# Six-axis robot arm for milling foam

## Who needs it and why
Pattern makers and model shops carve foam blocks too large for a bed router, with undercuts that need the cutter tilted. They want a floor-standing, six-axis robot arm that carries a router spindle.

## What it must do
- Reach at least 1.8 m from the first axis to the wrist centre.
- Turn a full circle about its foot, with a few degrees of overlap.
- Tilt the tool at least 100° to either side of the forearm's line.
- Carry 60 kg, centred 150 mm ahead of the tool flange and 180 mm off its axis.
- Axis speeds from foot to flange: 128, 102, 128, 260, 245 and 322°/s.
- Drive small cutters with 2.2 kW at 18,000 rpm.
- Repeat a position within ±0.1 mm.
- Hold its pose when power fails.

## Limits
- Mass with spindle: at most 800 kg.
- Foot with its sockets, plugs out: within 1.0 × 0.8 m.
- Indoor use, in foam dust.

## What it must fit
- Tool flange to ISO 9409-1-100-6-M8.
- A concrete floor with M20 anchors.
- The control cabinet: motor supplies of 3 × 0–400 V, 24 V, RS-422. Its cables end in a heavy-duty motor plug, size 24B, and a 12-pin M23 data plug.
- A spindle supply of 400 V through an IEC 60309 plug, 16 A.

## Volume and maker
- 600 arms a year.
- The maker is a machine builder. Its deburring drum takes only short sheet pieces; longer edges are filed by hand.

**Design reasoning**

**What 60 kg at full stretch asks of each axis**

I number the axes A1 to A6 from the foot. A1 stands 350 mm behind the shoulder; the link is 850 mm long, and the forearm 820 mm with a 145 mm offset. Reach to the wrist centre is 350 + 850 + √(820² + 145²) = 2,033 mm.

The flange lies 170 mm ahead of the wrist centre, so the load's centre is √(320² + 180²) = 367 mm from it. For the load alone, A4 and A5 must hold 60 × 9.81 × 0.367 = 216 Nm, and A6 60 × 9.81 × 0.18 = 106 Nm. At the elbow, load and wrist (42 kg, estimated) need (60 × 1.2 + 42 × 0.75) × 9.81 = 1,015 Nm.

A2 is the hard one. With estimated weights of 84 kg for the link and 107 kg for the forearm, it holds (60 × 2.05 + 42 × 1.6 + 107 × 0.85 + 84 × 0.4) × 9.81 = 3,090 Nm.

**Drives that manage without a counterbalance**

A 27 Nm motor through a 175:1 cycloidal reducer gives 27 × 175 × 0.8 = 3,780 Nm; I rate A2 at 3,750. That covers 3,090 Nm, so the spring or gas counterbalancer that a smaller drive would need is left out. A1 carries no weight about its axis. It uses the same motor and reducer size at 139:1, for 3,000 Nm. With 60 kg at 2.4 m (346 kg m²) and about as much again for the arm, it reaches full speed in roughly half a second.

A3 has an 18 Nm motor, spur gears of 36 and 102 teeth and a 49:1 hollow reducer; the reducer limits it to 1,500 Nm. Each wrist axis has a 4 Nm motor and a 99:1 reducer rated at 260 Nm, which leaves 44 Nm at A4 and A5 for the wrist's own tilting parts. The reducers' paired main bearings also serve as the joints' bearings. All six motors have resolvers and brakes that close without power.

**One link, on one side**

A forked link would support the forearm on both sides. But the A2 motor lies in the shoulder drum and ends 342 mm to the left of the centre plane, so a second cheek would have to pass outside it. I use a single hollow link on the right, bolted to the two reducers' carriers. Twelve M16 screws on a 190 mm circle hold its shoulder: the 9,000 Nm peak is 95 kN of slip there, and 12 × 80 kN × 0.12 holds 115 kN.

**Wrist motors behind the elbow**

Three 6 kg motors at the wrist would add 18 × 9.81 × 1.67 = 295 Nm at A2, nearly half of what is left. Behind the elbow they add about 67 Nm and help to balance the forearm.

The price is three nested shafts. A6's is 12 mm thick and turns at 322 × 99 / 6 = 5,300 rpm. Held only at its ends, 1.04 m apart, it would whirl at about 1,300 rpm. Four steady bearings at 302 mm pitch raise that to about 15,900 rpm. Bevel gears and two belts under the side covers take A5 and A6 on to the wrist centre.

Peak wrist torque, 650 Nm, is 16.7 kN on the 78 mm bolt circle. Twelve M6 screws at 10 kN and 0.12 friction hold only 14 kN, and A5's three extra screws bring that joint to just 18 kN; so two diamond pins each back up A4 and A5. The tool flange has no such pins, and its screws must be class 12.9.

**A full turn, and still a hard stop**

A lug on the column against a stop fixed to the base, with a buffer 80 mm high on either side, would end A1 at 140° each way. So the stop is a loose ring of 25 mm wear plate round the base's pedestal. The lug pushes it 47° until it meets a cast dog. A1 gets ±185°, with the stop 2° beyond. A2 and A3 have fixed polyurethane buffers, and a rubber saddle in the wrist's fork stops A5 at 120.5°.

**Cables through turning joints**

At A1 the cables lie in two loops that roll between the base's wall and a sheet guard on the column. At A3 they pass a 46 mm tube through the reducer. The elbow turns 139° each way from its middle, over 0.39 m of cable: about 360° a metre. Thin resolver cables bear 375°. The jacketed motor cables don't, so only their fine-stranded cores go through, in a screening braid.

The spindle's cable stays outside, in two guide rings on the forearm; a third ring leads the supply lead. This cable limits how far a job may wind A4 and A6.

**Iron below, aluminium above**

The base is cast iron and the column ductile iron, since no axis has to lift them. Link, forearm, fork and tilting body are A356, because their weight counts at A2. All are sand castings: at 600 a year cores form their closed hollows, which a rigid die couldn't release. They have about 1.5° of draft and 3 mm of stock on machined faces. The wrist housing and the fork's cheek are cut from 6061.

The base's covers, the lids and the guide rings' bracket and arm are laser-cut sheet, bent or rolled where needed. The wrist's side covers are cast, and the spindle's bracket is milled. Input pinions and centre wheel are hobbed from 16MnCr5 and case-hardened. Motors, reducers, bearings, bevel gears, belts, seals, polyurethane buffers, spindle and conduit are bought.

**Zero without output encoders**

The resolvers sit on the motors, so each axis needs a mechanical zero. A probe on a screwed-in cartridge presses a sprung pin into a notch on the next link and finds the lowest point. Pin seats and notch lands are machined, so no cast face sets the gap.

**Building and servicing it**

The stop goes on the pedestal, then the column with its reducer and guard, the A1 motor, shoulder, link and forearm. The wrist is built on a bench and slid in with its shafts. Pulleys, belts and rear motors follow; two motors slide 2 mm each way to tension their belts. Harness, oil, zeroing and spindle come last.

Two service openings in the base reach the cable loops, and one gives access to the A1 drain. Ports over the rear belts let their tension be gauged.

**Check against the brief**

- Reach: met, 2,033 mm.
- Full turn with overlap: met, 370°.
- Tilt: met, 119° each way.
- 60 kg: met for static torque on every axis; the tilting load on the reducers' bearings and cycles at full load are to be tested.
- Speeds: met on gearing. At 3,000 rpm A1, A2 and A3 give 129, 103 and 130°/s; at 6,000 rpm each wrist axis gives 364°/s. Lifting 60 kg at full stretch and full speed takes 3,090 × 1.78 / 0.8 = 6.9 kW from A2's 5.4 kW motor, so it can only be brief; this is to be tested.
- Spindle, 2.2 kW at 18,000 rpm: met by the bought unit.
- ±0.1 mm: to be tested.
- Holding without power: to be tested. A2's brake must hold 3,090 / 175 = 18 Nm.
- Mass: not shown yet. The specification says 681 kg; the links' estimated weights add up to nearer 740 kg, only 60 kg under the limit of 800, and larger stops will add to that. The weights must be summed piece by piece before release; the first arm must be weighed.
- Floor space: met, 836 × 660 mm over the sockets.
- Flange, anchors, plugs and supplies: met. The flange has six M8 threads on a 100 mm circle and a 63 mm bore. The foot has eight 22 mm holes for the M20 anchors. The sockets are a 24B for the 3 × 0–400 V motor supplies and the brakes' 24 V, and a 12-pin M23 for the resolver board's 24 V and RS-422; the spindle has a 400 V, 16 A IEC 60309 plug.
- Foam dust: covers and seals are in place; to be tested.
- 600 a year: the processes suit it; output is to be proved.

These weak spots stay open, all but the filing by hand, which the brief provides for. A stretched arm at full speed brings about 700 J to an A2 buffer, and the motor's rotor an estimated 350 J more. The buffer takes an estimated 550 to 870 J within half its height; it is replaced after any hit. But 1,050 J is more than even the higher estimate, so a safe stop from full speed is missed, and an arm that breaks through its stop can strike someone; A1's softer buffers meet ½ × 692 × 2.23² = 1,720 J from the stretched arm and about 350 J from the rotor, and A3's, half as big as A2's, at least 500 J: ½ × (60 × 1.2² + 42 × 0.75²) × 2.23² = 274 J from load and wrist, and about 230 J from the rotor. The motor's push counts as much: at A2's front buffer, 9,000 Nm at peak over 25 mm at a radius of 214 mm adds 9,000 × 25 / 214 = 1,050 J, and a taller buffer lets it push further. So before the arm is released, three things have to be worked out for each of these axes: the whole hit, with what the reducers' cranks, A3's gears, the motor's push and the arm's weight add; the larger buffers that take it; and the lugs, brackets, ring and dogs that bear their force. A1's buffers have little room to widen inside the guard, so they must at least be doubled, one above the other. A full-speed hit is then to be tested on each axis. The model below still has the smaller buffers, single at A1, and the smaller parts that carry them. The thickest motor cables in A1's loop flex at an estimated 94 mm radius, where 7.5 × 13 = 98 mm is preferred; that bend must be eased or a thinner cable chosen before release. The twist at A3 leaves the resolver cables little margin, about 360° a metre against 375°; their maker has yet to confirm it for the arm's life, and it is to be tested. The larger sheet pieces, such as the bent ring arm, the cable loops' guard and the service covers, are too long for the deburring drum, so they are filed by hand, as are many milled edges of the castings.

design.py (build123d, millimetres) builds the pieces and their assembly, and ends with product, the parts list, where each made piece names the folder of its shop programs. Its other words: bodies: what moves as one, the first standing still; joins: how the copies of a body hold; joints: a tree, each at 0 in the pose drawn; stops: copies that meet at the end of a range; couples: gears, screws, belts and cables; followers: pushed along until they touch; springs: their two ends; cables: drawn only; order: each copy with the way it comes from, and how far; show: about six seconds of the product at work; stands: false if it is held, hung or bolted down; mounted: what a wall, door or bench holds; pushed: stays until it is moved on; yearly: how many are made in a year; spec: the ratings, loads, sizes and flows of such a product; drives: what moves each axis; tools: tool points with their payload; harnesses: wires and cables with their ends, holds and runs, cut to length. Part 1 of 5:

FILE: design.py
"""Six-axis floor robot of the 60 kg class, with a router spindle on its flange."""

import functools
import math
from bisect import bisect
from collections import namedtuple
from contextlib import contextmanager
from itertools import accumulate

from build123d import *


# ---------------------------------------------------------------- axes
# Each link has its own frame: x forward or along the link, y to the robot's left, z up.
SHOULDER_X, SHOULDER_Z = 350, 815
LINK_LENGTH = 850
ARM_OFFSET, ARM_LENGTH = 145, 820
FLANGE_X, LOAD_CENTRE = 170, (150, 0, -180)
POSE = (0, -107, 147, -22, -31, 3)
RANGES = ((-185, 185), (-135, 35), (-120, 158), (-350, 350), (-119, 119), (-350, 350))
SPEEDS = (128, 102, 128, 260, 245, 322)
ZERO = (0, -90, 90, 0, 0, 0)  # the pose in which the axes are mastered
OVERRUN = 2  # degrees from the end of a main axis' range to its buffer

STOCK = 3  # on machined faces of castings
DRAFT = 1.5
LEAD_IN = 0.6
PILOT_PLAY = 0.06  # comes off the spigot
PITCH = {3: 0.5, 4: 0.7, 5: 0.8, 6: 1, 8: 1.25, 10: 1.5, 12: 1.75, 16: 2}
CLEARANCE = {3: 3.4, 4: 4.5, 5: 5.5, 6: 6.6, 8: 9, 10: 11, 12: 13.5, 16: 17.5}
CAP_HEAD = {3: (5.5, 2.5), 4: (7, 3), 5: (8.5, 4), 6: (10, 5), 8: (13, 6), 10: (16, 8), 12: (18, 10), 16: (24, 14)}  # ISO 4762: head, key
WASHERS = {6: (6.4, 11, 1.6), 12: (13, 20, 2), 16: (17, 28, 2.5)}  # ISO 7092, 300 HV: bore, diameter, thickness
HEXAGON = {8: (13, 5.3, 6.8), 10: (16, 6.4, 8.4), 16: (24, 10, 14.8)}  # ISO 4017 and 10511: flats, head, nut

# ---------------------------------------------------------------- bought drive units
Motor = namedtuple("Motor", "side length cap flange pilot pilot_high circle bolt shaft shaft_long shoulder key sockets slot")
MAIN_MOTOR = Motor(192, 294, 68, 14, 180, 6, 215, 12, 32, 58, 8, 10, 1, 0)
ELBOW_MOTOR = MAIN_MOTOR._replace(length=236, sockets=-1)
WRIST_MOTOR = Motor(96, 186, 44, 10, 80, 3, 100, 6, 19, 40, 6, 6, 0, 2)  # its flange is slotted, 2 each way, to tension a belt
SOCKET_D, SOCKET_HIGH, SOCKET_REACH = 27, 27, 28

Reducer = namedtuple("Reducer", "flange circle bolts bolt body spigot depth output carrier out_circle out_bolt crank")
MAIN_REDUCER = Reducer(356, 336, 30, 8, 320, 300, 48, 82, 260, 190, 16, 92)
ELBOW_REDUCER = Reducer(264, 246, 20, 8, 230, 222, 30, 85, 190, 144, 12, 102)
WRIST_REDUCER = Reducer(150, 136, 16, 5, 124, 120, 6, 40, 104, 78, 6, 46)
REDUCER_FLANGE, OUT_GROUPS, OUT_BOLTS, OUT_PINS = 14, (60, 180, 300), (-27, -9, 9, 27), (-132, 132)
RATIOS = (139, 175, 49, 99, 99, 99)

BEARINGS = {"6002": (15, 32, 9), "6005": (25, 47, 12), "6305": (25, 62, 17), "6701": (12, 18, 4), "6805": (25, 37, 7),
            "6811": (55, 72, 9), "6814": (70, 90, 10), "6901": (12, 24, 6), "6904": (20, 37, 9), "6909": (45, 68, 12)}
TIGHT, SLIDE, GLUE_PLAY = 0.012, 0.02, 0.04  # one ring of each bearing is fast (k5, M7 or glued), the other slides (g6, G7)
BEARING_SEATS = {name: (d - TIGHT if name in ("6005", "6811", "6901") else d + SLIDE, wide) for name, (_, d, wide) in BEARINGS.items()}
Seal = namedtuple("Seal", "shaft d wide rubber")
SEALS = {"Tube seal": Seal(54, 68, 8, "NBR"), "Trunnion seal": Seal(55, 63, 5, "NBR"), "Cartridge seal": Seal(15, 28, 7, "FKM"),
         "A4 crank seal": Seal(38, 50, 7, "FKM"), "A5 crank seal": Seal(20, 30, 7, "FKM"), "A5 tube seal": Seal(25, 35, 7, "FKM"), "A6 shaft seal": Seal(12, 18, 3, "FKM")}
CIRCLIPS = {"Circlip 62": (472, 55, 65, 2), "Circlip 24": (472, 20.4, 25.2, 1.2), "Circlip 12": (471, 11.5, 15.4, 1)}  # DIN number, bore, diameter, thickness
DOWEL_D, DOWEL_LONG, PIN_DEEP = 8, 16, 9  # two blind holes of this depth shut each diamond pin in
DIAMOND_LONG, DIAMOND_SHANK, DIAMOND_PRESS, DIAMOND_LAND = 18, 9.5, 0.02, 2.5  # its shank is p6, and its head bears on two lands only
SHIM, SHIMS = 0.5, {12: 18, 25: 35}  # DIN 988; each is picked to give its bevel gear the mounting distance that is marked on it

# ---------------------------------------------------------------- base
FOOT, FOOT_TOP, FOOT_RELIEF, FOOT_PAD = 660, 28, 12, 250  # foot and anchor holes
BASE_R, BASE_TOP, BASE_WALL, BASE_DRAFT = 312, 460, 8, 1.1
PEDESTAL_R, PEDESTAL_WALL, FLOOR_SWELL = 146, 11, 9  # the floor thickens toward the pedestal
A1_FACE = 410
PEDESTAL_TOP = A1_FACE - MAIN_REDUCER.output
HUB_FLOOR = 30
BOX_X, BOX_Z, BOX_WIDE, BOX_HIGH, BOX_DEEP, BOX_FLOOR = -340, 150, 340, 210, 130, 8  # connector box
WINDOW_Y, WINDOW_WIDE, WINDOW_HIGH, BOX_BOLTS_APART = 30, 150, 130, (270, 164)
EARTH_SPACER = 5
EARTH_BAR, EARTH_WAYS, EARTH_PITCH, EARTH_BAR_SCREWS = (128, 10, 12), 12, 8.5, 116
BOARD_Y, BOARD_WIDE, BOARD_HIGH, BOARD_POSTS, BOARD_RISE = -96, 100, 140, (90, 130), 20
GASKET, GASKET_GAP = 2, 1.6  # under the box's lid, free and squeezed
Gland = namedtuple("Gland", "thread flats bore x y")
GLANDS, GLAND_HIGH = {"Motor gland": Gland(50, 55, 32, 60, -22), "Data gland": Gland(32, 36, 15, -10, -12)}, 28
HATCH_ANGLE, HATCH_Z, HATCH_WIDE, HATCH_HIGH, HATCH_ARC, HATCH_LAP = 125, 250, 156, 300, 36, 20  # a service opening at each side of the box
# The column's lug drags a ring round the pedestal until the ring meets one of two dogs, so A1 is stopped after more than a full turn
DRAG_R, DRAG_BAND, DRAG_Z, DRAG_THICK, DRAG_SECTOR = 144, 15, 305, 25, 24
DOG_INNER, DOG_OUTER, DOG_ARC = 162, 180, 30
STOP_R, STOP_DEEP, STOP_WEDGE, STOP_LAG = 215, 58, 18, 40  # the lug's faces stand at the wedge angle, square to the buffers
Buffer = namedtuple("Buffer", "d high stud stud_long")
A1_BUFFER, A2_BUFFER, A3_BUFFER = Buffer(63, 80, 12, 27), Buffer(50, 50, 10, 15), Buffer(40, 40, 8, 15)  # stock sizes
SEAT_THICK = 10  # a steel disc backs the whole of each A1 buffer
STOP_LUG_Z = [DRAG_Z + (DRAG_THICK + side * A1_BUFFER.d) / 2 for side in (-1, 1)]
DRAG_TRAVEL = RANGES[0][1] + OVERRUN + STOP_LAG - 180
DOG_ANGLES = [180 + side * (DRAG_SECTOR + DRAG_TRAVEL + DOG_ARC / 2) for side in (1, -1)]
# A guard turns with the column and walls the stop in; the cable loops roll in the channel between it and the base's wall
GUARD_R, GUARD_SHEET, GUARD_Z, GUARD_ARC, GUARD_SCREW_Z, GUARD_POSTS, GUARD_SLOT = 256, 2, (140, 464), 256, 455, (-104, -34, 0, 34, 104), 14
LOOP_R = (GUARD_R + GUARD_SHEET + BASE_R - BASE_WALL) / 2

# ---------------------------------------------------------------- column
PLATE_R, PLATE_Z, PLATE_EDGE, PLATE_MIDDLE = 342, 476, 12.4, 25
DRUM_R, POCKET_R, WELL_R, COLUMN_WALL = 181, 146, 163, 9
A2_FACE, MOTOR_GAP, MOTOR_WALL = -66, 106, 28
SLOT_X, SLOT_WIDE = -238, 100
COLUMN_ROWS = [  # z, rear, front, left side at the rear and the front, right side likewise, fullness
    (470, -222, 296, 278, 256, 232, 215, 2.2), (540, -218, 330, 290, 232, 242, 185, 2.4), (590, -200, 378, 303, 196, 250, 150, 3),
    (640, -160, 428, 303, 162, 245, 120, 4.3), (680, -114, 470, 290, 141, 233, 105, 6), (720, -66, 504, 268, 127, 220, 100, 8),
    (765, -10, 524, 242, 117, 203, 100, 10), (815, 52, 531, 214, 111, 180, 100, 11), (865, 115, 524, 186, 108, 150, 100, 11),
    (910, 172, 504, 162, 107, 122, 100, 10), (950, 227, 471, 140, 107, 104, 100, 9), (975, 265, 435, 124, 107, 100, 100, 8),
    (990, 304, 396, 108, 101, 98, 98, 6), (995.5, 337, 363, 88, 86, 90, 90, 5)]
LIFT_BOSSES, LIFT_Z, LIFT_Y, LIFT_BOLTS = (70, -110), 622, 290, 66
SHELF_THICK, SHELF_HALF, SHELF_WALL = 32, 28, (34, 102)  # bracket of the front A2 buffer; its wall lies so far from the buffer's axis

# ---------------------------------------------------------------- link arm
LINK_PARTING, LINK_INNER, LINK_WALL = -235, -182, 11
LINK_ROWS = [  # x, half width, outer face
    (0, 166, -338), (130, 160, -362), (260, 151, -361), (470, 143, -345), (660, 145, -328), (850, 152, -312)]
SHOULDER_CUP, ELBOW_CUP = 134, 120
LUG_R, ELBOW_LUG_R, LUG_HALF, BUFFER_Y = 214, 180, 40, -136
FLANK_X, FLANK_Z = 180, 158.5  # where the link's rear flank meets its buffer

# ---------------------------------------------------------------- forearm
ARM_ROWS = [  # x, underside, top, half width, fullness below and above
    (-30, -112, 240, 93, 5, 2.8), (60, -108, 240, 94, 5, 2.8), (150, -52, 241, 95, 4, 2.5), (250, 14, 241, 95, 2.8, 2.2), (320, 46, 239, 93, 2.1, 2), (372, 54, 236, 91, 2, 2)]
ARM_WALL, ARM_TOP, ARM_REAR, NOSE_X, NOSE_R = 9, 243, -327, 410, 95
A3_FACE, A3_MOTOR_FACE, CHAMBER_Y, CHAMBER_R = -75, 97, 68, 108
WING_Y, CASE_RIGHT = 260, 102
MODULE, PINION_TEETH, WHEEL_TEETH, BACKLASH = 2, 36, 102, 0.12
A3_CENTRES, A3_MOTOR_ANGLE = MODULE * (PINION_TEETH + WHEEL_TEETH) / 2, 190
PINION_LONG, WHEEL_Y, WHEEL_WIDE = 51, 42, 24
CABLE_TUBE_D, CABLE_TUBE_BORE = 54, 46
REAR_BEARING_X = -285
WRIST_MOTORS = ((-341, 205), (-375, 102.5), (-417, 0))  # x and y of the flanges of A4, A5 and A6

# ---------------------------------------------------------------- wrist
HOUSING_R, HOUSING_FRONT, HOUSING_CIRCLE, HOUSING_GRIP = 93, 470, 170, 21
FORK_REAR, FORK_R, CROTCH_X, CROTCH_R = -352, 76, -130, 48
# A rubber saddle in the fork's crotch takes the neck of the tilting body at both ends of A5; metal would meet 6 degrees later
SADDLE_ANGLE, SADDLE_SEAT_R, SADDLE_WIDE, SADDLE_HIGH, SADDLE_THICK, SADDLE_SCREWS_APART = RANGES[4][1] + 1.5, 57, 76, 88, 16, 52
SADDLE_SLEEVE, SADDLE_SQUEEZE, SLEEVE_GRIP = (5.3, 8, 6), 0.4, 0.2  # bore, diameter, length; what the rubber gives under a washer and round a sleeve
CROSS_X = (-235, -170)  # cross shafts of A5 and A6
SIDE_Y, SIDE_R, CUP_R, CHEEK_Y = 88, 54, 86, -56
COVER_RIM, COVER_HIGH, COVER_CROWN, COVER_RECESS, COVER_WALL = 6, 32, 37, 34, 4
POST_WIDE, POST_HIGH = 13, 30.5  # under the carrier bolts of the left cover
TILT_R, TILT_LEFT, TILT_RIGHT, TILT_NECK, TILT_FRONT = 77, 36, -52, 93, 114
FLANGE_D, FLANGE_CIRCLE, FLANGE_BORE, FLANGE_PIN = 125, 100, 63, 8  # ISO 9409-1-100-6-M8
BEVEL_MODULE, BEVEL_TEETH, BEVEL_TOE, BEVEL_HEAD, BEVEL_BACK = 2.5, 20, 0.75, 33, 46  # mitre gears
CARTRIDGE_D, CARTRIDGE_NOSE, CARTRIDGE_FLANGE, CARTRIDGE_CIRCLE, CARTRIDGE_SUNK = 57, 36, 76, 66, 8
BELT_PITCH, BELT_WIDE, BELT_BACK, BELT_CORD, BELT_TOOTH = 5, 15, 1.75, 0.57, 2.06  # HTD 5M, ISO 13050
GROOVE_DEEP, GROOVE_R, GROOVE_LIP = 2.16, 1.6, 0.48
ARM_PULLEY_TEETH, WRIST_PULLEY_TEETH, ARM_PULLEY_LONG, WRIST_PULLEY_LONG = 44, 36, 34, 22
ROLLER_D, ROLLER_HUB, ROLLER_HIGH, ROLLER_THROW, IDLER_TEETH = 32, 20, 20.5, 3, 24
A5_ROLLER_AT, A6_ROLLER_AT, IDLER_X = (-148, 11.5), (-85, 10.7), -72
KEY_WIDE, KEY_LONG, KEY_SEAT = 4, 16, 2.5  # DIN 6885 A
KEYWAY_DEEP = {4: 1.8, 6: 2.8, 10: 3.3}

# ---------------------------------------------------------------- tool and dress pack
ADAPTER = (14, 262, 126)
BRACKET_WING, BRACKET_WIDE, BRACKET_HIGH, BRACKET_TOP, WING_BOLT_Y, WING_BOLT_STEP = 7, 250, 120, 86, 96, 40
SPINDLE_BACK, SPINDLE_DEEP, SPINDLE_WIDE, SPINDLE_FOOT, SPINDLE_TOP = 31, 78, 84, -60, 181
SPINDLE_X = SPINDLE_BACK + SPINDLE_DEEP / 2
CUTTER_D, CUTTER_TIP = 6, -227
RING_BORE, RING_MOUTH, RING_LONG, RING_FOOT = 104, 148, 104, 85

BASE = Rot(0, 0, -90)
COLUMN = BASE * Rot(0, 0, -POSE[0])
LINK = COLUMN * Pos(SHOULDER_X, 0, SHOULDER_Z) * Rot(0, POSE[1], 0)
ARM = LINK * Pos(LINK_LENGTH, 0, 0) * Rot(0, POSE[2], 0)
FORK = ARM * Pos(ARM_LENGTH, 0, ARM_OFFSET) * Rot(-POSE[3], 0, 0)
TILT = FORK * Rot(0, POSE[4], 0)
FLANGE = TILT * Pos(FLANGE_X, 0, 0) * Rot(-POSE[5], 0, 0)


# ================================================================ faces and patterns
def on_x(x, way=1, y=0, z=0):
    return Plane((x, y, z), x_dir=(0, 1, 0), z_dir=(way, 0, 0))


def on_y(y, way=1, x=0, z=0):
    return Plane((x, y, z), x_dir=(1, 0, 0), z_dir=(0, way, 0))


def on_z(z, way=1, x=0, y=0):
    return Plane((x, y, z), x_dir=(1, 0, 0), z_dir=(0, 0, way))


def polar(r, degrees):
    return r * math.cos(math.radians(degrees)), r * math.sin(math.radians(degrees))


def moved(face, u=0, v=0, w=0, turn=0):
    return Plane(face.location * Pos(u, v, w) * Rot(0, 0, turn))


def within(frame, face):
    return Plane(frame * face.location)


def flipped(face):
    return Plane(face.origin, x_dir=face.x_dir, z_dir=-face.z_dir)


def circle_of(face, d, count, start=0):
    return [moved(face, *polar(d / 2, start + 360 * k / count)) for k in range(count)]


def corners_of(face, wide, high):
    return [moved(face, u * wide / 2, v * high / 2) for u, v in ((1, 1), (-1, 1), (-1, -1), (1, -1))]


def pair_of(face, apart):
    return [moved(face, u * apart / 2) for u in (1, -1)]


def case_holes(face, reducer):
    return circle_of(face, reducer.circle, reducer.bolts, 180 / reducer.bolts)


def carrier_holes(face, reducer):
    return [moved(face, *polar(reducer.out_circle / 2, group + a)) for group in OUT_GROUPS for a in OUT_BOLTS]


def keeper_holes(face):
    """Three more threads of the wrist reducer's carrier, between its groups."""
    return [moved(face, *polar(WRIST_REDUCER.out_circle / 2, degrees)) for degrees in (-108, 0, 108)]


def carrier_pins(face):
    """Each has its x along the radius: the pilot centres the carrier, and the diamond pins only keep it from turning."""
    return [moved(face, *polar(WRIST_REDUCER.out_circle / 2, degrees), turn=degrees) for degrees in OUT_PINS]


def motor_holes(face, motor):
    return circle_of(face, motor.circle, 4, 45)


# ================================================================ plain bodies
def outline(points):
    """A polygon; a point's third number rounds that corner."""
    with BuildSketch() as sketch:
        with BuildLine():
            Polyline(*(p[:2] for p in points), close=True)
        make_face()
        for u, v, r in (p for p in points if len(p) == 3):
            fillet(sketch.vertices().sort_by_distance((u, v, 0))[0], r)
    return sketch.sketch


def spun(profile, face=Plane.XY):
    """The profile (radius, height) revolved about the face's normal."""
    with BuildPart() as part:
        revolve(Plane.XZ.rotated((0, 0, 37)) * outline(profile), Axis.Z)
    return face.location * part.part.solid()


def rod(face, r, low, high):
    return spun([(0, low), (r, low), (r, high), (0, high)], face)


def lean(height, degrees=DRAFT):
    return height * math.tan(math.radians(degrees))


def boss(face, r, deep, edge=4):
    """A round boss whose top is the face; it widens by the draft toward its root."""
    return spun([(0, -deep), (r + lean(deep), -deep), (r, 0, edge), (0, 0)], face)


def rounded_box(wide, high, r, u=0, v=0):
    return [(u + a * wide / 2, v + b * high / 2, r) for a, b in ((1, 1), (-1, 1), (-1, -1), (1, -1))]


def stadium(u0, u1, r):
    with BuildSketch() as sketch, Locations(((u0 + u1) / 2, 0)):
        SlotCenterToCenter(abs(u1 - u0), 2 * r)
    return sketch.sketch


def prism(face, shape, high, draft=0, edge=0):
    """A sketch or a list of corners, raised from the face (sunk, if high is negative), its far edge rounded."""
    sketch = outline(shape) if isinstance(shape, list) else shape
    plan = sketch.face() if sketch.face().normal_at().Z * high > 0 else -sketch.face()
    with BuildPart() as part:
        extrude(plan, abs(high), taper=draft)
        if edge:
            fillet(part.faces().sort_by(Axis.Z)[-1 if high > 0 else 0].edges(), edge)
    return face.location * part.part.solid()


def blend(body, face, r):
    """The cast fillet round a body that stands on the face."""
    with BuildPart() as part:
        add([body, prism(face, rounded_box(2000, 2000, 1), -200)])
        fillet(part.faces().sort_by(SortBy.AREA)[-2].inner_wires()[0].edges(), r)
        split(bisect_by=face, keep=Keep.TOP)
    return part.part


def broken(profile, size=LEAD_IN):
    """A turned profile, listed anticlockwise, with a chamfer on each square outside corner."""
    out = []
    for a, b, c in zip([profile[-1], *profile], profile, [*profile[1:], profile[0]]):
        come, go = Vector(b) - Vector(a), Vector(c) - Vector(b)
        if b[0] > 0 and come.normalized().cross(go.normalized()).Z > 0.999 and come.X * come.Y == 0 and min(come.length, go.length) > 2.2 * size:
            out += [(round(p.X, 3), round(p.Y, 3)) for p in (Vector(b) - come.normalized() * size, Vector(b) + go.normalized() * size)]
        else:
            out.append(b)
    return out


def sleeve(bore, d, low, high):
    return [(bore / 2, low), (d / 2, low), (d / 2, high), (bore / 2, high)]


# ================================================================ sculpted bodies
def section(x, y0, y1, *halves):
    """The outline across X. Each half, above and below the parting, has a height and a fullness at y0 and at y1."""
    y, half, edges, count = (y0 + y1) / 2, (y1 - y0) / 2, [], 22
    for side, (h0, h1, n0, n1) in ((1, halves[:4]), (-1, halves[4:])):
        slope = min(lean(1, 2), 0.5 * half / max(h0, h1))
        fine = []
        for k in range(401):
            c, s = math.cos(k * math.pi / 400), math.sin(k * math.pi / 400) * (0 < k < 400)
            power = n1 if c > 0 else n0
            size = (abs(c) ** power + s ** power) ** (-1 / power)
            high = (h0 + (h1 - h0) * (1 + c * size) / 2) * s * size
            fine.append(Vector(x, y + (half - slope * high) * c * size, side * high))
        steps = [b - a for a, b in zip(fine, fine[1:])]
        whole = sum(v.length for v in steps)
        run = [0, *accumulate(v.length / whole + u.get_angle(v) / 300 for u, v in zip([steps[0], *steps], steps))]
        spots = [(bisect(run, s := run[-1] * k / count) - 1, s) for k in range(1, count)]
        points = [fine[0], *(fine[i] + steps[i] * ((s - run[i]) / (run[i + 1] - run[i])) for i, s in spots), fine[-1]]
        ways = [Vector(0, -slope, side).normalized() * (points[1] - points[0]).length, Vector(0, -slope, -side).normalized() * (points[-1] - points[-2]).length]
        edges.append(Edge.make_spline(points, ways, parameters=list(range(count + 1)), scale=False))
    return Wire(edges)


def even(rows, count):
    """Rows at even steps, on curves that pass through the given ones and never overshoot them."""
    steps = [math.hypot(b[0] - a[0], max(abs(v - u) for u, v in zip(a[1:3], b[1:3]))) for a, b in zip(rows, rows[1:])]
    rates = [[(v - u) / h for u, v in zip(a, b)] for a, b, h in zip(rows, rows[1:], steps)]
    slopes = [rates[0], *([2 * p * q / (p + q) if p * q > 0 else 0 for p, q in zip(a, b)] for a, b in zip(rates, rates[1:])), rates[-1]]
    out = []
    for i in range(count):
        s, k = i * sum(steps) / (count - 1), 0
        while k < len(steps) - 1 and s > steps[k]:
            s, k = s - steps[k], k + 1
        t, h = s / steps[k], steps[k]
        out.append([(1 + 2 * t) * (1 - t) ** 2 * a + t * (1 - t) ** 2 * h * p + t * t * (3 - 2 * t) * b + t * t * (t - 1) * h * q
                    for a, b, p, q in zip(rows[k], rows[k + 1], slopes[k], slopes[k + 1])])
    return out


def sculpted(rows, parting, count):
    return Solid.make_loft([parting * section(*row) for row in even(rows, count)])


# ================================================================ machined features
# A feature starts at its faces and goes against their normal into the metal.
Cut = namedtuple("Cut", "kind faces d depth more", defaults=[0])


def listed(faces):
    return faces if isinstance(faces, list) else [faces]


def faced(faces, d, stock=STOCK + 0.5, cored=0):
    """A round face that is cut down to the given one; cored is the hole that is there already."""
    return Cut("round", [f.offset(stock) for f in listed(faces)], d, stock, cored)


def flat(faces, wide, high, stock=STOCK + 0.5, r=11):
    return Cut("flat", [f.offset(stock) for f in listed(faces)], (wide, high), stock, r)


def bored(faces, d, depth, cored=0):
    return Cut("round", listed(faces), d, depth, cored)


def seat(faces, d, depth, cored=0):
    """An H7 bore with a lead-in."""
    return Cut("seat", listed(faces), d, depth, cored)


def grooved(face, d, wide, bore):
    return Cut("groove", [face], d, wide, bore)


def spotted(faces, d, stock):
    return Cut("spot", [f.offset(stock) for f in listed(faces)], d, stock)


def drilled(faces, d, depth, countersink=0):
    return Cut("drill", listed(faces), d, depth, countersink)


def reamed(faces, d, depth):
    return Cut("ream", listed(faces), d, depth)


def tapped(faces, d, depth, pitch=0):
    return Cut("tap", listed(faces), d, depth, pitch or PITCH[d])


def drill_of(cut):
    """Diameter and full depth of the drill that a hole starts with."""
    return {"tap": (round(cut.d - cut.more, 2), cut.depth + 2 * cut.more), "ream": (cut.d - 0.2, cut.depth + 1), "drill": (cut.d, cut.depth)}[cut.kind]


def drill_point(d):
    return lean(d / 2, 20)


def cutter(cut):
    if cut.kind == "flat":
        (wide, high), r = cut.d, cut.more
        return prism(Plane.XY, stadium(r - wide / 2, wide / 2 - r, r) if high == 2 * r else rounded_box(wide, high, r), -cut.depth)
    r = cut.d / 2
    mouth = [(0, 0), (r + LEAD_IN, 0), (r, -LEAD_IN)] if cut.kind == "seat" else [(0, 0), (r, 0)]
    if cut.kind == "drill" and cut.more:
        mouth = [(0, 1), (cut.more / 2 + 1, 1), (r, r - cut.more / 2)]
    floor = [(0, -cut.depth)]
    if cut.kind in ("drill", "ream", "tap"):
        d, depth = drill_of(cut)
        floor = [(d / 2, -cut.depth), (d / 2, -depth)] * (d < cut.d) + [(0, -depth - drill_point(d))]
    return spun([*mouth, (r, -cut.depth), *floor])


def machine(cuts):
    """Takes the features off the part that is being built."""
    add([face.location * tool for cut in cuts.values() for tool in [cutter(cut)] for face in cut.faces], mode=Mode.SUBTRACT)


# ================================================================ places that several pieces share
Clamp = namedtuple("Clamp", "bore rise long screws")  # a bought conduit holder; the conduit runs along its face's y
CLAMPS = {"Loop clamp": Clamp(31, 36, 24, 66), "Feed clamp": Clamp(17, 28, 24, 58), "Lead clamp": Clamp(14.5, 28, 24, 58), "Data clamp": Clamp(12, 28, 24, 58),
          "Motor conduit holder": Clamp(54, 40, 36, 92), "Data conduit holder": Clamp(40, 36, 30, 78)}


def clamp_holes(faces, kind):
    return [hole for face in listed(faces) for hole in pair_of(face, CLAMPS[kind].screws)]


def loop_holes(faces):
    """The resolver cables' loop lies on the left of the base, the motor cables' on the right."""
    return clamp_holes(faces[0], "Lead clamp") + clamp_holes(faces[1], "Loop clamp")


def round_axis_1(r, degrees, z, way=1):
    return within(Rot(0, 0, degrees), on_z(z, way, r))


def on_plate(r, degrees):
    """On the cast top of the turntable, which falls toward its edge."""
    fall = (PLATE_MIDDLE - PLATE_EDGE) / 2 / PLATE_R
    return within(Rot(0, 0, degrees), Plane((r, 0, PLATE_Z + PLATE_MIDDLE / 2 - r * fall), x_dir=(1, 0, -fall), z_dir=(fall, 0, 1)))


def stop_face(link_frame, x, side, buffer):
    """Where a buffer's foot lies when the link's lug has come up to it."""
    return within(link_frame, on_z(side * (LUG_HALF + buffer.high), -side, x, BUFFER_Y))


def buffer_angles(axis):
    low, high = RANGES[axis - 1]
    return low - OVERRUN, high + OVERRUN


def on_shoulder(y, way=1):
    return on_y(y, way, SHOULDER_X, SHOULDER_Z)


def pulley_r(teeth):
    return round(teeth * BELT_PITCH / (2 * math.pi) - BELT_CORD, 2)


SIDE_VIEW = on_y(0, -1)  # x and z as drawn; heights toward the robot's right
OIL_PLUG = (16, 1.5)

# ================================================================ mastering
# Each axis has a gauge on one link and a notch in the next. A probe presses the gauge's pin in; it sinks deepest at the axis' zero.
# The gauges' seats, the lands round the notches and the base's whole rim are machined, so that no cast face sets a pin's gap.
GAUGE_THREAD, GAUGE_SHANK, GAUGE_REACH, GAUGE_GAP, NOTCH_D, SPACER = 10, 13, 22, 1.5, 5, 5  # reach: from the gauge's seat to the other link
Ear = namedtuple("Ear", "side r degrees high")  # a cast ear that carries a gauge over the link arm's hub
A2_EAR, A3_EAR = Ear(on_shoulder(0, -1), 200, 163, 163), Ear(SIDE_VIEW, 168, sum(RANGES[2]) / 2, 167)
GAUGE_BAR_X, GAUGE_BAR_Y, GAUGE_BAR = 102.5, -76.5, (52, 20, 8)  # between its holes, width, thickness


def on_ear(ear):
    return within(ear.side.location * Rot(0, 0, ear.degrees) * Pos(ear.r, 0, ear.high), on_x(0))


def gauge_ear(ear, root):
    grown = 2 * lean(ear.high - root)
    return prism(moved(ear.side, w=root, turn=ear.degrees), rounded_box(14 + STOCK + grown, 28 + grown, 6, ear.r - 7 + STOCK / 2), ear.high + 12 - root, DRAFT, 1.5)


def ear_seat(ear, long):
    """Milled in the set-up that bores the reducer's pilot, with room for a socket spanner."""
    return flat(moved(moved(ear.side, w=ear.high - 13, turn=ear.degrees), ear.r + long / 2), long, 54, 28)


def notch_rib(ear, x, zero):
    """On the link arm's hub, under the ear's gauge."""
    root = -LINK_PARTING - ear.high
    return prism(moved(on_y(LINK_PARTING, -1, x), turn=ear.degrees + zero), rounded_box(44, 24, 6, ear.r - GAUGE_REACH + STOCK + lean(root) - 22), -root - 8, DRAFT, 2)


def rib_land(ear, x, zero):
    """The rib's crest, milled in the set-up that bores the hub's pilot."""
    floor = moved(moved(on_y(-ear.high - 13, -1, x), turn=ear.degrees + zero), ear.r - GAUGE_REACH + 12)
    return flat(flipped(floor), 24, 50, 24)


def under_gauge(gauge, frame=Location()):
    return within(frame, gauge.offset(-GAUGE_REACH))


def notched(face):
    return drilled(face, 2, 3, NOTCH_D)


A1_GAUGE, A2_GAUGE, A3_GAUGE = round_axis_1(BASE_R - 5, -60, BASE_TOP + GAUGE_REACH), on_ear(A2_EAR), on_ear(A3_EAR)
NOTCH_RIBS = [(A2_EAR, 0, ZERO[1]), (A3_EAR, LINK_LENGTH, -ZERO[2])]
A4_GAUGE = on_y(-WRIST_REDUCER.flange / 2 - GAUGE_REACH, -1, ARM_LENGTH + FORK_REAR - 8.5, ARM_OFFSET)
A5_GAUGE = on_y(TILT_RIGHT - GAUGE_REACH, -1, 70)
GAUGE_BAR_SEAT = on_y(GAUGE_BAR_Y, -1, GAUGE_BAR_X)
A6_GAUGE = moved(GAUGE_BAR_SEAT, GAUGE_BAR[0], 0, GAUGE_BAR[2])


# ================================================================ base
def box_holes(face):
    """Four bolts and the earth stud."""
    return [*corners_of(face, *BOX_BOLTS_APART), moved(face, BOX_BOLTS_APART[0] / 2)]


def base_wall_r(z):
    return BASE_R + lean(BASE_TOP - z, BASE_DRAFT)


def on_hatch(face, degrees, v=0):
    """On the base's wall, so far round from the middle of a service opening."""
    return Plane(face.location * Pos(0, 0, -HATCH_R) * Rot(0, degrees, 0) * Pos(0, v, HATCH_R))


def hatch_holes(face):
    return [on_hatch(face, *spot) for spot in HATCH_SCREWS]


HATCH_R, HATCH_SHEET = 320, 2
HATCH_SCREWS = [(side * (HATCH_ARC / 2 - 1.7), k * (HATCH_HIGH + HATCH_LAP) / 2) for side in (1, -1) for k in (-1, 0, 1)]
HATCHES = [within(Rot(0, 0, side * HATCH_ANGLE) * Pos(base_wall_r(HATCH_Z), 0, HATCH_Z) * Rot(0, -BASE_DRAFT, 0), on_x(0)) for side in (1, -1)]
PEDESTAL = on_z(PEDESTAL_TOP)
BOX_FACE = moved(on_x(BOX_X, -1, 0, BOX_Z), turn=180)
*BOX_BOLTS, EARTH_STUD = box_holes(BOX_FACE)
FOOT_PADS = corners_of(on_z(0, -1), 2 * FOOT_PAD, 2 * FOOT_PAD)
ANCHORS = [hole for size in ((590, 450), (450, 590)) for hole in corners_of(on_z(FOOT_TOP - 2), *size)]
BASE_CLAMPS = [round_axis_1(242, side * 146, FOOT_TOP - 2) for side in (1, -1)]
BASE_CUTS = {
    "foot pads": faced(FOOT_PADS, 156, 7),
    "seat for the carrier bolts": faced(on_z(PEDESTAL_TOP - HUB_FLOOR, -1), 224, cored=150),
    "rim": faced(on_z(BASE_TOP), 2 * BASE_R + 8, cored=2 * (BASE_R - BASE_WALL - 6)),
    "pedestal top": faced(PEDESTAL.offset(3), 2 * PEDESTAL_R + 8, cored=150),
    "carrier pilot": seat(PEDESTAL.offset(3), MAIN_REDUCER.carrier, 3, 150),
    "carrier bolts": drilled(carrier_holes(PEDESTAL, MAIN_REDUCER), CLEARANCE[16], HUB_FLOOR + 1),
    "anchor seats": faced(ANCHORS, 42),
    "anchor holes": drilled([flipped(hole.offset(2 - FOOT_TOP)) for hole in ANCHORS], 22, FOOT_TOP + 1),
    "locating pins": reamed(corners_of(on_z(0, -1), 560, 560)[::2], 16, 20),
    "clamp seats": flat(BASE_CLAMPS, 88, 34, 4.5),
    "clamp threads": tapped(loop_holes(BASE_CLAMPS), 6, 13),
    "floor drains": drilled([round_axis_1(212, degrees, FOOT_RELIEF - FLOOR_SWELL, -1) for degrees in (60, 180, 300)], 12, FOOT_TOP),
    "A1 notch": notched(under_gauge(A1_GAUGE)),
    "cover threads": tapped([hole for face in HATCHES for hole in hatch_holes(face)], 5, BASE_WALL + 3),
    "box face": flat(BOX_FACE, BOX_WIDE + 30, 300, 6),
    "box threads": tapped(box_holes(BOX_FACE), 8, 16),
}


def notch_pad():
    return boss(under_gauge(A1_GAUGE).offset(STOCK + 1), 6, 12 + STOCK, 1)


def stop_dog(middle):
    with BuildPart() as dog:
        with BuildSketch(Plane.XZ.rotated((0, 0, middle - DOG_ARC / 2))):
            top = DRAG_Z + DRAG_THICK - 1
            add(outline([(142, DRAG_Z - 70), (DOG_OUTER, DRAG_Z - 12, 20), (DOG_OUTER, top, 2), (DOG_INNER, top, 2), (DOG_INNER, DRAG_Z + 2), (142, DRAG_Z + 2)]))
        revolve(axis=Axis.Z, revolution_arc=DOG_ARC)
    return dog.part


def base_skin():
    with BuildPart() as skin:
        add(prism(on_z(FOOT_RELIEF), rounded_box(FOOT, FOOT, 60), FOOT_TOP - FOOT_RELIEF, DRAFT, 5))
        add([boss(pad.offset(STOCK), 74, FOOT_RELIEF + STOCK, 2) for pad in FOOT_PADS])
        add(spun([(0, -FLOOR_SWELL), (200, -FLOOR_SWELL), (FOOT / 2 - 6, 0), (0, 0)], on_z(FOOT_RELIEF)))
        add(spun([(0, FOOT_TOP), (base_wall_r(FOOT_TOP), FOOT_TOP), (BASE_R, BASE_TOP + STOCK, 4), (0, BASE_TOP + STOCK)]))
        add(prism(on_z(FOOT_RELIEF), rounded_box(140, BOX_WIDE + 20, 14, BOX_X + 64.2), BOX_Z + BOX_HIGH / 2 + 10 - FOOT_RELIEF, 1, 6))  # pad for the connector box
    return skin.part


def pedestal_core():
    inner, under = PEDESTAL_R - PEDESTAL_WALL, PEDESTAL_TOP - HUB_FLOOR - STOCK
    return spun([(0, -30), (inner + 38, -30), (inner + 40, 0), (inner + 18, 60, 60), (inner, under, 12), (0, under)])


def base_core():
    """The cable room round the pedestal."""
    top = PEDESTAL_TOP + 3 + STOCK
    with BuildPart() as core:
        add(spun([(0, top - 60), (77, top - 60), (78, top), (PEDESTAL_R, top, 3), (PEDESTAL_R + 20, 80, 60), (PEDESTAL_R + 38, FOOT_TOP, 20),
                  (base_wall_r(FOOT_TOP) - BASE_WALL, FOOT_TOP, 26), (BASE_R - BASE_WALL, BASE_TOP), (BASE_R - BASE_WALL - 4, BASE_TOP + 50), (0, BASE_TOP + 50)]))
        ledge = spun([(142, -28), (DRAG_R + DRAG_BAND - 1, -7), (DRAG_R + DRAG_BAND - 1, 2), (142, 2)], on_z(DRAG_Z))
        add([ledge, *map(stop_dog, DOG_ANGLES), notch_pad()], mode=Mode.SUBTRACT)
        add([prism(face.offset(8), rounded_box(HATCH_WIDE, HATCH_HIGH, 25), -38) for face in HATCHES])
        add(prism(moved(HATCHES[0], 0, -60, -135), rounded_box(100, 90, 40), -60))  # hand hole to the A1 drain plug
        add(prism(on_z(FOOT_TOP), rounded_box(100, BOX_WIDE - 8, 14, BOX_X + 74), BOX_Z + BOX_HIGH / 2 - FOOT_TOP, DRAFT, 8))  # behind the pad
        add(prism(moved(BOX_FACE, WINDOW_Y, 0, 40), rounded_box(WINDOW_WIDE, WINDOW_HIGH, 25), -80))
    return core.part


def make_base():
    with BuildPart() as base:
        add(base_skin())
        add(base_core(), mode=Mode.SUBTRACT)
        add(pedestal_core(), mode=Mode.SUBTRACT)
        add(spun(sleeve(2 * DRAG_R, 2 * (DRAG_R + DRAG_BAND + 1), DRAG_Z, A1_FACE)), mode=Mode.SUBTRACT)  # seat of the trailing stop
        machine(BASE_CUTS)
    return base.part


# ================================================================ connector box; z = 0 on the base's pad
BOX_LID = on_z(BOX_DEEP)
LID_SCREWS = [moved(BOX_LID, u * (BOX_WIDE / 2 - 7), v * (BOX_HIGH / 2 - 7)) for u in (-1, 0, 1) for v in (-1, 1)]
BOARD_FACE = on_z(BOARD_RISE, 1, BOARD_Y)
BOX_SEATS = box_holes(on_z(BOX_FLOOR - 2))
GLAND_FACES = {name: on_z(0, -1, gland.x, gland.y) for name, gland in GLANDS.items()}
GLAND_SEATS = {name: flipped(face).offset(BOX_FLOOR - 2) for name, face in GLAND_FACES.items()}  # the cap nuts look into the box, where a tube spanner goes over the loose ends
EARTH_BAR_FACE = on_z(BOARD_RISE, 1, 48, 76)
BOX_POSTS = corners_of(BOARD_FACE, *BOARD_POSTS) + pair_of(EARTH_BAR_FACE, EARTH_BAR_SCREWS)
BOX_CUTS = {
    "back": flat(on_z(0, -1), BOX_WIDE + 20, BOX_HIGH + 20, 6),
    "rim": flat(BOX_LID, BOX_WIDE + 24, BOX_HIGH + 24),
    **{name: bored(face, GLANDS[name].thread + 0.4, BOX_FLOOR + 1) for name, face in GLAND_FACES.items()},
    **{f"{name} seat": faced(face, GLANDS[name].flats + 12) for name, face in GLAND_SEATS.items()},
    "posts": spotted(BOX_POSTS, 14, 3),
    "earth bar threads": tapped(pair_of(EARTH_BAR_FACE, EARTH_BAR_SCREWS), 4, 10),
    "board threads": tapped(corners_of(BOARD_FACE, *BOARD_POSTS), 3, 9),
    "bolt seats": spotted(BOX_SEATS, 16, 3),
    "bolt holes": drilled(box_holes(on_z(0, -1)), CLEARANCE[8], BOX_FLOOR + 1),
    "lid threads": tapped(LID_SCREWS, 5, 12),
}


def box_skin():
    return prism(BOX_LID.offset(STOCK), rounded_box(BOX_WIDE + 4, BOX_HIGH + 4, 12), -BOX_DEEP - 2 * STOCK, DRAFT)


def box_core():
    top, mouth = BOX_LID.offset(STOCK), rounded_box(BOX_WIDE - 8, BOX_HIGH - 8, 12)
    with BuildPart() as core:
        add(prism(top, mouth, BOX_FLOOR - BOX_DEEP - STOCK, DRAFT, 4))
        add([spun([(0, -BOX_DEEP), (8.5, -BOX_DEEP), (6, STOCK), (0, STOCK)], hole) for hole in LID_SCREWS], mode=Mode.SUBTRACT)
        add([boss(hole.offset(2), 5, BOARD_RISE - 4, 1) for hole in BOX_POSTS], mode=Mode.SUBTRACT)
        add(prism(top, mouth, 30, 5))
    return core.part


def make_connector_box():
    with BuildPart() as box:
        add(box_skin())
        add(box_core(), mode=Mode.SUBTRACT)
        machine(BOX_CUTS)
    return box.part


# ================================================================ column
A1_SEAT, A1_MOTOR = on_z(A1_FACE, -1), on_z(A1_FACE + MOTOR_GAP)
A2_SEAT, A2_MOTOR = on_shoulder(A2_FACE, -1), on_shoulder(A2_FACE + MOTOR_GAP)
LINK_BACK, LINK_DOWN = (Pos(SHOULDER_X, 0, SHOULDER_Z) * Rot(0, limit, 0) for limit in buffer_angles(2))
REAR_STOP = within(LINK_BACK, on_z(FLANK_Z + A2_BUFFER.high, -1, FLANK_X, LINK_PARTING))
FRONT_STOP = stop_face(LINK_DOWN, LUG_R, -1, A2_BUFFER)
A2_STOPS = [REAR_STOP, FRONT_STOP]
LIFT_FACES = [on_y(side * LIFT_Y, side, x, LIFT_Z) for side in (1, -1) for x in LIFT_BOSSES]
LIFT_HOLES = [hole for face in LIFT_FACES for hole in pair_of(moved(face, turn=90), LIFT_BOLTS)]
PLATE_TOP, PLATE_UNDER = PLATE_Z + 6, PLATE_Z - 6
LOOP_CLAMPS = [round_axis_1(250, side * 158, PLATE_UNDER, -1) for side in (1, -1)]
FOOT_CLAMP, *DATA_CLAMPS = on_plate(289, 154), on_plate(286, -152), on_plate(294, -95)
DRUM_CLAMP = Plane(Pos(401, -12, 595) * Rot(0, 135, 0))
SLOT_COVER = on_z(PLATE_TOP, 1, -318)
SLOT_SCREWS = pair_of(moved(SLOT_COVER, turn=90), SLOT_WIDE + 30)
COLUMN_PLUGS = [*pair_of(A1_MOTOR, 244), *pair_of(moved(A2_MOTOR, turn=90), 244)]
LEAD_HOLE, LEAD_HOLE_R = on_y(230, 1, 128, 676), 22  # the A2 motor's leads come out here
LEAD_WALL = Plane(LEAD_HOLE.offset(-5.5).origin, z_dir=(0.26, 1, 0.16))  # the column's side slants there
REAR_WINDOW = on_x(-150, -1, 0, 545)
GUARD_SCREWS = [within(Rot(0, 0, degrees), on_x(GUARD_R, 1, 0, GUARD_SCREW_Z)) for degrees in GUARD_POSTS]
COLUMN_EARTH = moved(A1_MOTOR, 0, 120)
STOP_REACH = (A1_BUFFER.high + SEAT_THICK) / 2  # an A1 buffer with its seat lies so far to each side of where it touches its circle


def joint_cuts(axis, reducer_face, motor_face):
    """The seats of a main reducer and its motor, back to back."""
    red, mot = MAIN_REDUCER, MAIN_MOTOR
    return {
        f"{axis} reducer face": faced(reducer_face, red.flange + 8, 2 * STOCK + 0.5, cored=red.spigot - 12),
        f"{axis} reducer pilot": seat(reducer_face, red.spigot, red.depth + 2, red.spigot - 12),
        f"{axis} reducer threads": tapped(case_holes(reducer_face, red), red.bolt, 19),
        f"{axis} motor face": faced(motor_face, 276, cored=76),
        f"{axis} motor pilot": seat(motor_face, mot.pilot, mot.pilot_high + 0.5, 76),
        f"{axis} motor threads": tapped(motor_holes(motor_face, mot), mot.bolt, 22),
    }


COLUMN_CUTS = {
    **joint_cuts("A1", A1_SEAT, A1_MOTOR),
    **joint_cuts("A2", A2_SEAT, A2_MOTOR),
    "oil plugs": tapped(COLUMN_PLUGS, OIL_PLUG[0], 14, OIL_PLUG[1]),
    "oil ways": drilled(COLUMN_PLUGS, 9, MOTOR_WALL + 2),
    "lifting pads": flat(LIFT_FACES, 70, 130),
    "lifting threads": tapped(LIFT_HOLES, 16, 30),
    "slot cover seat": flat(moved(SLOT_COVER, -8), 64, SLOT_WIDE + 72, 5),
    "slot cover threads": tapped(SLOT_SCREWS, 6, 16),
    "cable slot": flat(on_z(PLATE_Z + 10, -1, SLOT_X - 62), 124, SLOT_WIDE, 20, 14),
    "loop clamp seats": flat(LOOP_CLAMPS, 88, 34, 5),
    "loop clamp threads": tapped(loop_holes(LOOP_CLAMPS), 6, 17),
    "holder threads": tapped(clamp_holes(FOOT_CLAMP, "Motor conduit holder") + clamp_holes(DATA_CLAMPS, "Data conduit holder"), 6, 20),
    "gauge seat": faced(A1_GAUGE, 26, STOCK),
    "A2 gauge seat": ear_seat(A2_EAR, 23),
    "gauge threads": tapped([A1_GAUGE, A2_GAUGE], GAUGE_THREAD, 19),
    "drum holder threads": tapped(clamp_holes(DRUM_CLAMP, "Motor conduit holder"), 6, 14),
    "A2 buffer threads": tapped(A2_STOPS, A2_BUFFER.stud, A2_BUFFER.stud_long + 3),
    "guard threads": tapped(GUARD_SCREWS, 5, 10),
    "earth thread": tapped(COLUMN_EARTH, 6, 13),
    "spare threads": tapped([on_z(COLUMN_ROWS[-1][0], 1, SHOULDER_X, 55), *(on_z(LIFT_Z + 55, 1, LIFT_BOSSES[1], side * 236) for side in (1, -1))], 12, 18),  # for a hoist's eye and the user's holders
}
COLUMN_PARTING = Plane((0, 0, 0), x_dir=(0, 0, 1), z_dir=(0, 1, 0))


def column_body(rows, wall=0):
    slope = 1.6 * wall  # the back and the chin lean
    return sculpted([(z, x0 + slope, x1 - slope, l0 - 1.2 * wall, l1 - wall, n, n, r0 - 1.2 * wall, r1 - wall, n, n)
                     for z, x0, x1, l0, l1, r0, r1, n in rows], COLUMN_PARTING, 20 if wall else 28)


def link_clearance(grown=0):
    """The scoop in the column's right side, for the reducer and the link's hub."""
    r = DRUM_R + 3 + grown
    return prism(A2_SEAT.offset(STOCK - grown), [(-r, -r, r - 1), (300, -r), (300, 300), (-r, 300)], 200, -DRAFT)


def rear_stop_lug():
    """A buttress on the edge between the column's back and its right side."""
    root = Plane(REAR_STOP.origin + Vector(0, 100, 0), x_dir=REAR_STOP.z_dir, z_dir=SIDE_VIEW.z_dir)
    with BuildPart() as lug:
        add(prism(root, rounded_box(120, A2_BUFFER.d + 12, 6, lean(100 - A2_BUFFER.d / 2) - 60), 128, DRAFT, 3))
        split(bisect_by=Plane(root.location * Pos(-24, 0, 128) * Rot(0, -32, 0)), keep=Keep.BOTTOM)
    return lug.part


def front_stop_bracket():
    """The buffer's shelf, and the wall beside it that carries it to the drum and the chin."""
    near, far = SHELF_WALL
    wall = [(-34, 66), (SHELF_HALF, 6, 10), (SHELF_HALF, -SHELF_THICK, 6), (-28, -SHELF_THICK, 26), (-46, -106, 8), (-72, -106), (-72, -SHELF_THICK), (-50, 66)]
    with BuildPart() as bracket:
        add(prism(within(FRONT_STOP.location, on_y(far, -1)), wall, far + SHELF_HALF))
        side = within(FRONT_STOP.location, on_x(-100))
        add(prism(side, [(-60, 0), (near, 0, 8), (near, 100), (-60, 100)], 200), mode=Mode.SUBTRACT)  # room for the link's lug
        add(prism(side, [(-60, -SHELF_THICK), (-10, -SHELF_THICK, 30), (64, -110), (-60, -110)], 200), mode=Mode.SUBTRACT)  # leaves a rib under the shelf
        add(rod(A2_SEAT, DRUM_R + 4, 0, 200), mode=Mode.SUBTRACT)
    return bracket.part

def a1_stop_lug():
    """It hangs from the turntable's front, and a web ties it to the reducer's boss"""
    low, knee = STOP_LUG_Z
    cos, sin = polar(1, STOP_WEDGE)
    wedge = [(x, side * (x * sin - STOP_REACH) / cos) for side in (-1, 1) for x in (STOP_R + side * STOP_DEEP / 2, STOP_R - side * STOP_DEEP / 2)]
    with BuildPart() as lug:
        add(prism(on_z(low), wedge, knee + 2 - low))
        loft([on_z(knee + 2) * outline(wedge), on_z(PLATE_Z) * outline([(x, y + math.copysign(20, y)) for x, y in wedge])], ruled=True)
        add(prism(on_x(STOP_R - 10), [(-26, A1_FACE + 4), (26, A1_FACE + 4), (36, PLATE_Z), (-36, PLATE_Z)], -36))
    return lug.part


def guard_posts():
    """They hang from the turntable"""
    with BuildPart() as posts:
        add([prism(round_axis_1(GUARD_R, degrees, PLATE_Z, -1), rounded_box(36, 22, 4), PLATE_Z - GUARD_SCREW_Z + 9) for degrees in GUARD_POSTS])
        add(rod(Plane.XY, GUARD_R, 0, PLATE_Z), mode=Mode.INTERSECT)
    return posts.solids()


def reducer_room(face):
    r, deep = MAIN_REDUCER.spigot / 2 - STOCK, MOTOR_GAP - MOTOR_WALL
    return spun([(0, 40), (r + 1, 40), (r - 2, -deep, 8), (42, -deep), (41, -MOTOR_GAP - 8), (0, -MOTOR_GAP - 8)], face)


@functools.cache
def column_skin():
    with BuildPart() as skin:
        add(column_body(COLUMN_ROWS))
        add(link_clearance(), mode=Mode.SUBTRACT)
        add(spun([(0, -PLATE_MIDDLE / 2), (PLATE_R, -PLATE_EDGE / 2, 4), (PLATE_R, PLATE_EDGE / 2, 4), (0, PLATE_MIDDLE / 2)], on_z(PLATE_Z)))
        add(rod(A1_SEAT, DRUM_R, A1_FACE - PLATE_Z, STOCK))
        add([prism(face.offset(-LIFT_Y), rounded_box(58, 118, 17), LIFT_Y + STOCK, 1.2) for face in LIFT_FACES])
        add([front_stop_bracket(), rear_stop_lug()])
        add(prism(DRUM_CLAMP, rounded_box(112, 62, 8, 0, 5), -44))
        add([a1_stop_lug(), *guard_posts(), gauge_ear(A2_EAR, -A2_FACE - 6)])
        add(spun([(0, STOCK), (POCKET_R - 3, STOCK, 4), (POCKET_R + 4, 220), (0, 220)], A2_MOTOR), mode=Mode.SUBTRACT)
        fillet(skin.edges(Select.NEW), 7)  # the pocket's rim
        add(reducer_room(A2_SEAT), mode=Mode.SUBTRACT)
    return skin.part


@functools.cache
def column_core():
    floor = A1_MOTOR.origin.Z + STOCK
    with BuildPart() as collar:  # the rim of the motor well
        add(rod(Plane.XY, WELL_R + COLUMN_WALL, 560, 1000))
        add(prism(on_y(300, -1), [(-200, 596), (-140, 596), (200, 872), (200, 500), (-200, 500)], 600), mode=Mode.SUBTRACT)
    with BuildPart() as core:
        add(column_body([(PLATE_Z + 10, *COLUMN_ROWS[0][1:]), *COLUMN_ROWS[1:10]], COLUMN_WALL))
        add(link_clearance(COLUMN_WALL), mode=Mode.SUBTRACT)
        for r, y in ((POCKET_R + 15, 300), (DRUM_R - 1, A2_FACE + 34)):  # the drum's wall, and its ring for the reducer's bolts
            add(prism(on_shoulder(y, -1), [(-r, -r, r - 1), (300, -r), (300, 300), (-r, 300)], 600), mode=Mode.SUBTRACT)
        add([prism(face.offset(-38), rounded_box(28, 86, 10), -150) for face in LIFT_FACES])
        add(prism(within(REAR_STOP.location, on_y(-18, -1, 0, -52)), rounded_box(28, 46, 12), 40))  # hollows the rear stop's buttress
        add(collar.part, mode=Mode.SUBTRACT)
        add(boss(on_z(floor), 168, 50, 14), mode=Mode.SUBTRACT)
        add(rod(Plane.XY, WELL_R, floor + 10, 960))
        add(reducer_room(A1_SEAT))
        add(rod(Plane.XY, 41, floor, floor + 20))
        add(prism(REAR_WINDOW, rounded_box(110, 64, 24), 120))
        add(rod(LEAD_HOLE, LEAD_HOLE_R, -90, 50))
    return core.part


def make_column():
    with BuildPart() as column:
        add(column_skin())
        add(column_core(), mode=Mode.SUBTRACT)
        machine(COLUMN_CUTS)
    return column.part


# ================================================================ link arm
SHOULDER_HUB = on_y(A2_FACE - MAIN_REDUCER.output)
ELBOW_HUB = on_y(A3_FACE - ELBOW_REDUCER.output, 1, LINK_LENGTH)
LINK_MOTOR_CLAMPS = [moved(on_y(y, -1, x, z), turn=90) for x, y, z in ((227, -393, -60), (590, -345, -54))]
LINK_DATA_CLAMPS = [moved(on_y(y, -1, x, z), turn=90) for x, y, z in ((330, -372, 56), (640, -340, 52))]
LINK_NOTCHES = [under_gauge(A2_GAUGE, Rot(0, -ZERO[1], 0) * Pos(-SHOULDER_X, 0, -SHOULDER_Z)), under_gauge(A3_GAUGE, Pos(LINK_LENGTH, 0, 0) * Rot(0, ZERO[2], 0))]
LINK_EARTH = on_y(-334, -1, 700, -84)


def hub_cuts(name, hub, reducer, rim, hole):
    cup = flipped(hub).offset(HUB_FLOOR)
    return {
        f"{name} face": faced(hub.offset(3), rim, cored=hole),
        f"{name} pilot": seat(hub.offset(3), reducer.carrier, 3, hole),
        f"{name} bolt seat": faced(cup, reducer.out_circle + 34, cored=hole),
        f"{name} bolts": drilled(carrier_holes(hub, reducer), CLEARANCE[reducer.out_bolt], HUB_FLOOR + STOCK + 1),
    }


LINK_CUTS = {
    **hub_cuts("shoulder", SHOULDER_HUB, MAIN_REDUCER, 332, 110),
    **hub_cuts("elbow", ELBOW_HUB, ELBOW_REDUCER, 244, 76),
    "holder pads": flat(LINK_MOTOR_CLAMPS + LINK_DATA_CLAMPS, 124, 52),
    "holder threads": tapped(clamp_holes(LINK_MOTOR_CLAMPS, "Motor conduit holder") + clamp_holes(LINK_DATA_CLAMPS, "Data conduit holder"), 6, 14),
    "earth boss": faced(LINK_EARTH, 30),
    "earth thread": tapped(LINK_EARTH, 6, 13),
    "shoulder rib": rib_land(*NOTCH_RIBS[0]),
    "elbow rib": rib_land(*NOTCH_RIBS[1]),
    "notches": notched(LINK_NOTCHES),
    "spare thread": tapped(within(Rot(0, 98, 0), on_x(176, 1, -211)), 8, 14),  # in the raised arc
}


def link_body(wall=0):
    rows = [(x, r - wall, LINK_PARTING - outer - wall, LINK_INNER - LINK_PARTING - wall) for x, r, outer in LINK_ROWS]
    if not wall:  # both ends close round their axes
        for (x, r, outer, inner), way in ((rows[0], -1), (rows[-1], 1)):
            for c, s in (polar(1, a) for a in (75, 60, 45, 30, 17, 6)):
                rows.append((x + way * r * c, r * s, (outer - 16 * c) * (1 - c ** 4) ** (1 / 4), inner * (1 - c ** 8) ** (1 / 8)))
    return sculpted([(x, -r, r, outer, outer, 4, 4, inner, inner, 8, 8) for x, r, outer, inner in sorted(rows)], on_y(LINK_PARTING, -1), 10 if wall else 44)


def link_cups(grown=0):
    return [spun([(0, -grown), (r + grown, -grown, 12), (r + grown + 6, 215), (0, 215)], flipped(hub).offset(HUB_FLOOR + STOCK))
            for hub, r in ((SHOULDER_HUB, SHOULDER_CUP), (ELBOW_HUB, ELBOW_CUP))]


@functools.cache
def link_skin():
    root, half = on_y(LINK_INNER - 8), LUG_HALF + 0.75
    with BuildPart() as skin:
        add(link_body())
        add([boss(hub.offset(3 + STOCK), r, deep) for hub, r, deep in ((SHOULDER_HUB, 160, 95), (ELBOW_HUB, 117, 62))])
        collar = Plane.XY.rotated((0, -48, 0)) * outline([(156, LINK_INNER + 26), (163, LINK_INNER + 0.5, 12), (175, LINK_INNER - 4), (156, LINK_INNER - 14)])
        revolve(collar, Axis.Y, 96)  # the hub blends into the arm's inner face
        lug = prism(root, [(LUG_R - 27, -half, 9), (LUG_R + 44, -half, 14), (LUG_R + 44, half, 14), (LUG_R - 27, half, 9)], 82, 1.2, 6)
        crown = [(LUG_R - 50, LINK_INNER - 20), (LUG_R + 49, LINK_INNER - 20), (LUG_R + 49, LINK_INNER + 75, 50), (LUG_R - 50, LINK_INNER + 75)]  # rounds its outer end off
        add(blend(lug & prism(on_z(-2 * half), crown, 4 * half), on_y(LINK_INNER - 0.6), 12))
        add(prism(root, rounded_box(60, 2 * half, 12, LINK_LENGTH - ELBOW_LUG_R), 80, 1.2, 6))
        add([prism(face.offset(-high), rounded_box(112, 42, 14), high + STOCK, DRAFT) for face, high in zip(LINK_MOTOR_CLAMPS + LINK_DATA_CLAMPS, (56, 34, 40, 34))])
        cam = Plane.XY.rotated((0, 92, 0)) * outline([(146, -292), (176, LINK_PARTING), (174, -150, 4), (146, -150)])
        revolve(cam, Axis.Y, 62)  # the raised arc on the hub's rim
        add([*(notch_rib(*rib) for rib in NOTCH_RIBS), boss(LINK_EARTH.offset(STOCK), 10, 22, 2)])
        for hub, r in ((SHOULDER_HUB, 58), (ELBOW_HUB, 40)):
            add(spun([(0, -HUB_FLOOR - STOCK), (r, -HUB_FLOOR - STOCK), (r + 1.5, 10), (0, 10)], hub), mode=Mode.SUBTRACT)
    return skin.part


@functools.cache
def link_core():
    with BuildPart() as core:
        add(link_body(LINK_WALL))
        add(prism(on_x(75, 1, LINK_PARTING), rounded_box(400, 400, 10), LINK_LENGTH - 145), mode=Mode.INTERSECT)
        add(link_cups(LINK_WALL), mode=Mode.SUBTRACT)
        add(spun([(0, -21), (45, -21), (75, 0), (0, 0)], on_z(FLANK_Z, 1, FLANK_X, LINK_PARTING)), mode=Mode.SUBTRACT)  # a pad behind the buffer's place
        add(prism(on_x(60, 1, LINK_PARTING - 18), rounded_box(64, 110, 30), LINK_LENGTH - 120))  # windows that carry the core
        add([prism(on_y(LINK_INNER - 20, 1, x), rounded_box(wide, 40, 12), high, DRAFT, 8) for x, wide, high in ((LUG_R + 4, 36, 74), (LINK_LENGTH - ELBOW_LUG_R, 32, 80))])  # in the lugs
        add(link_cups())
    return core.part


def make_link_arm():
    with BuildPart() as link:
        add(link_skin())
        add(link_core(), mode=Mode.SUBTRACT)
        machine(LINK_CUTS)
    return link.part


# ================================================================ forearm
def on_arm(x, way=1, y=0):
    return on_x(x, way, y, ARM_OFFSET)


def housing_holes(face):
    return circle_of(face, HOUSING_CIRCLE, 16, 180 / 16)


def plate_holes(face):
    return [moved(face, y, z) for y in (-56, 48, 152, 244) for z in (-61, 61)]


A3_SEAT = on_y(A3_FACE, -1)
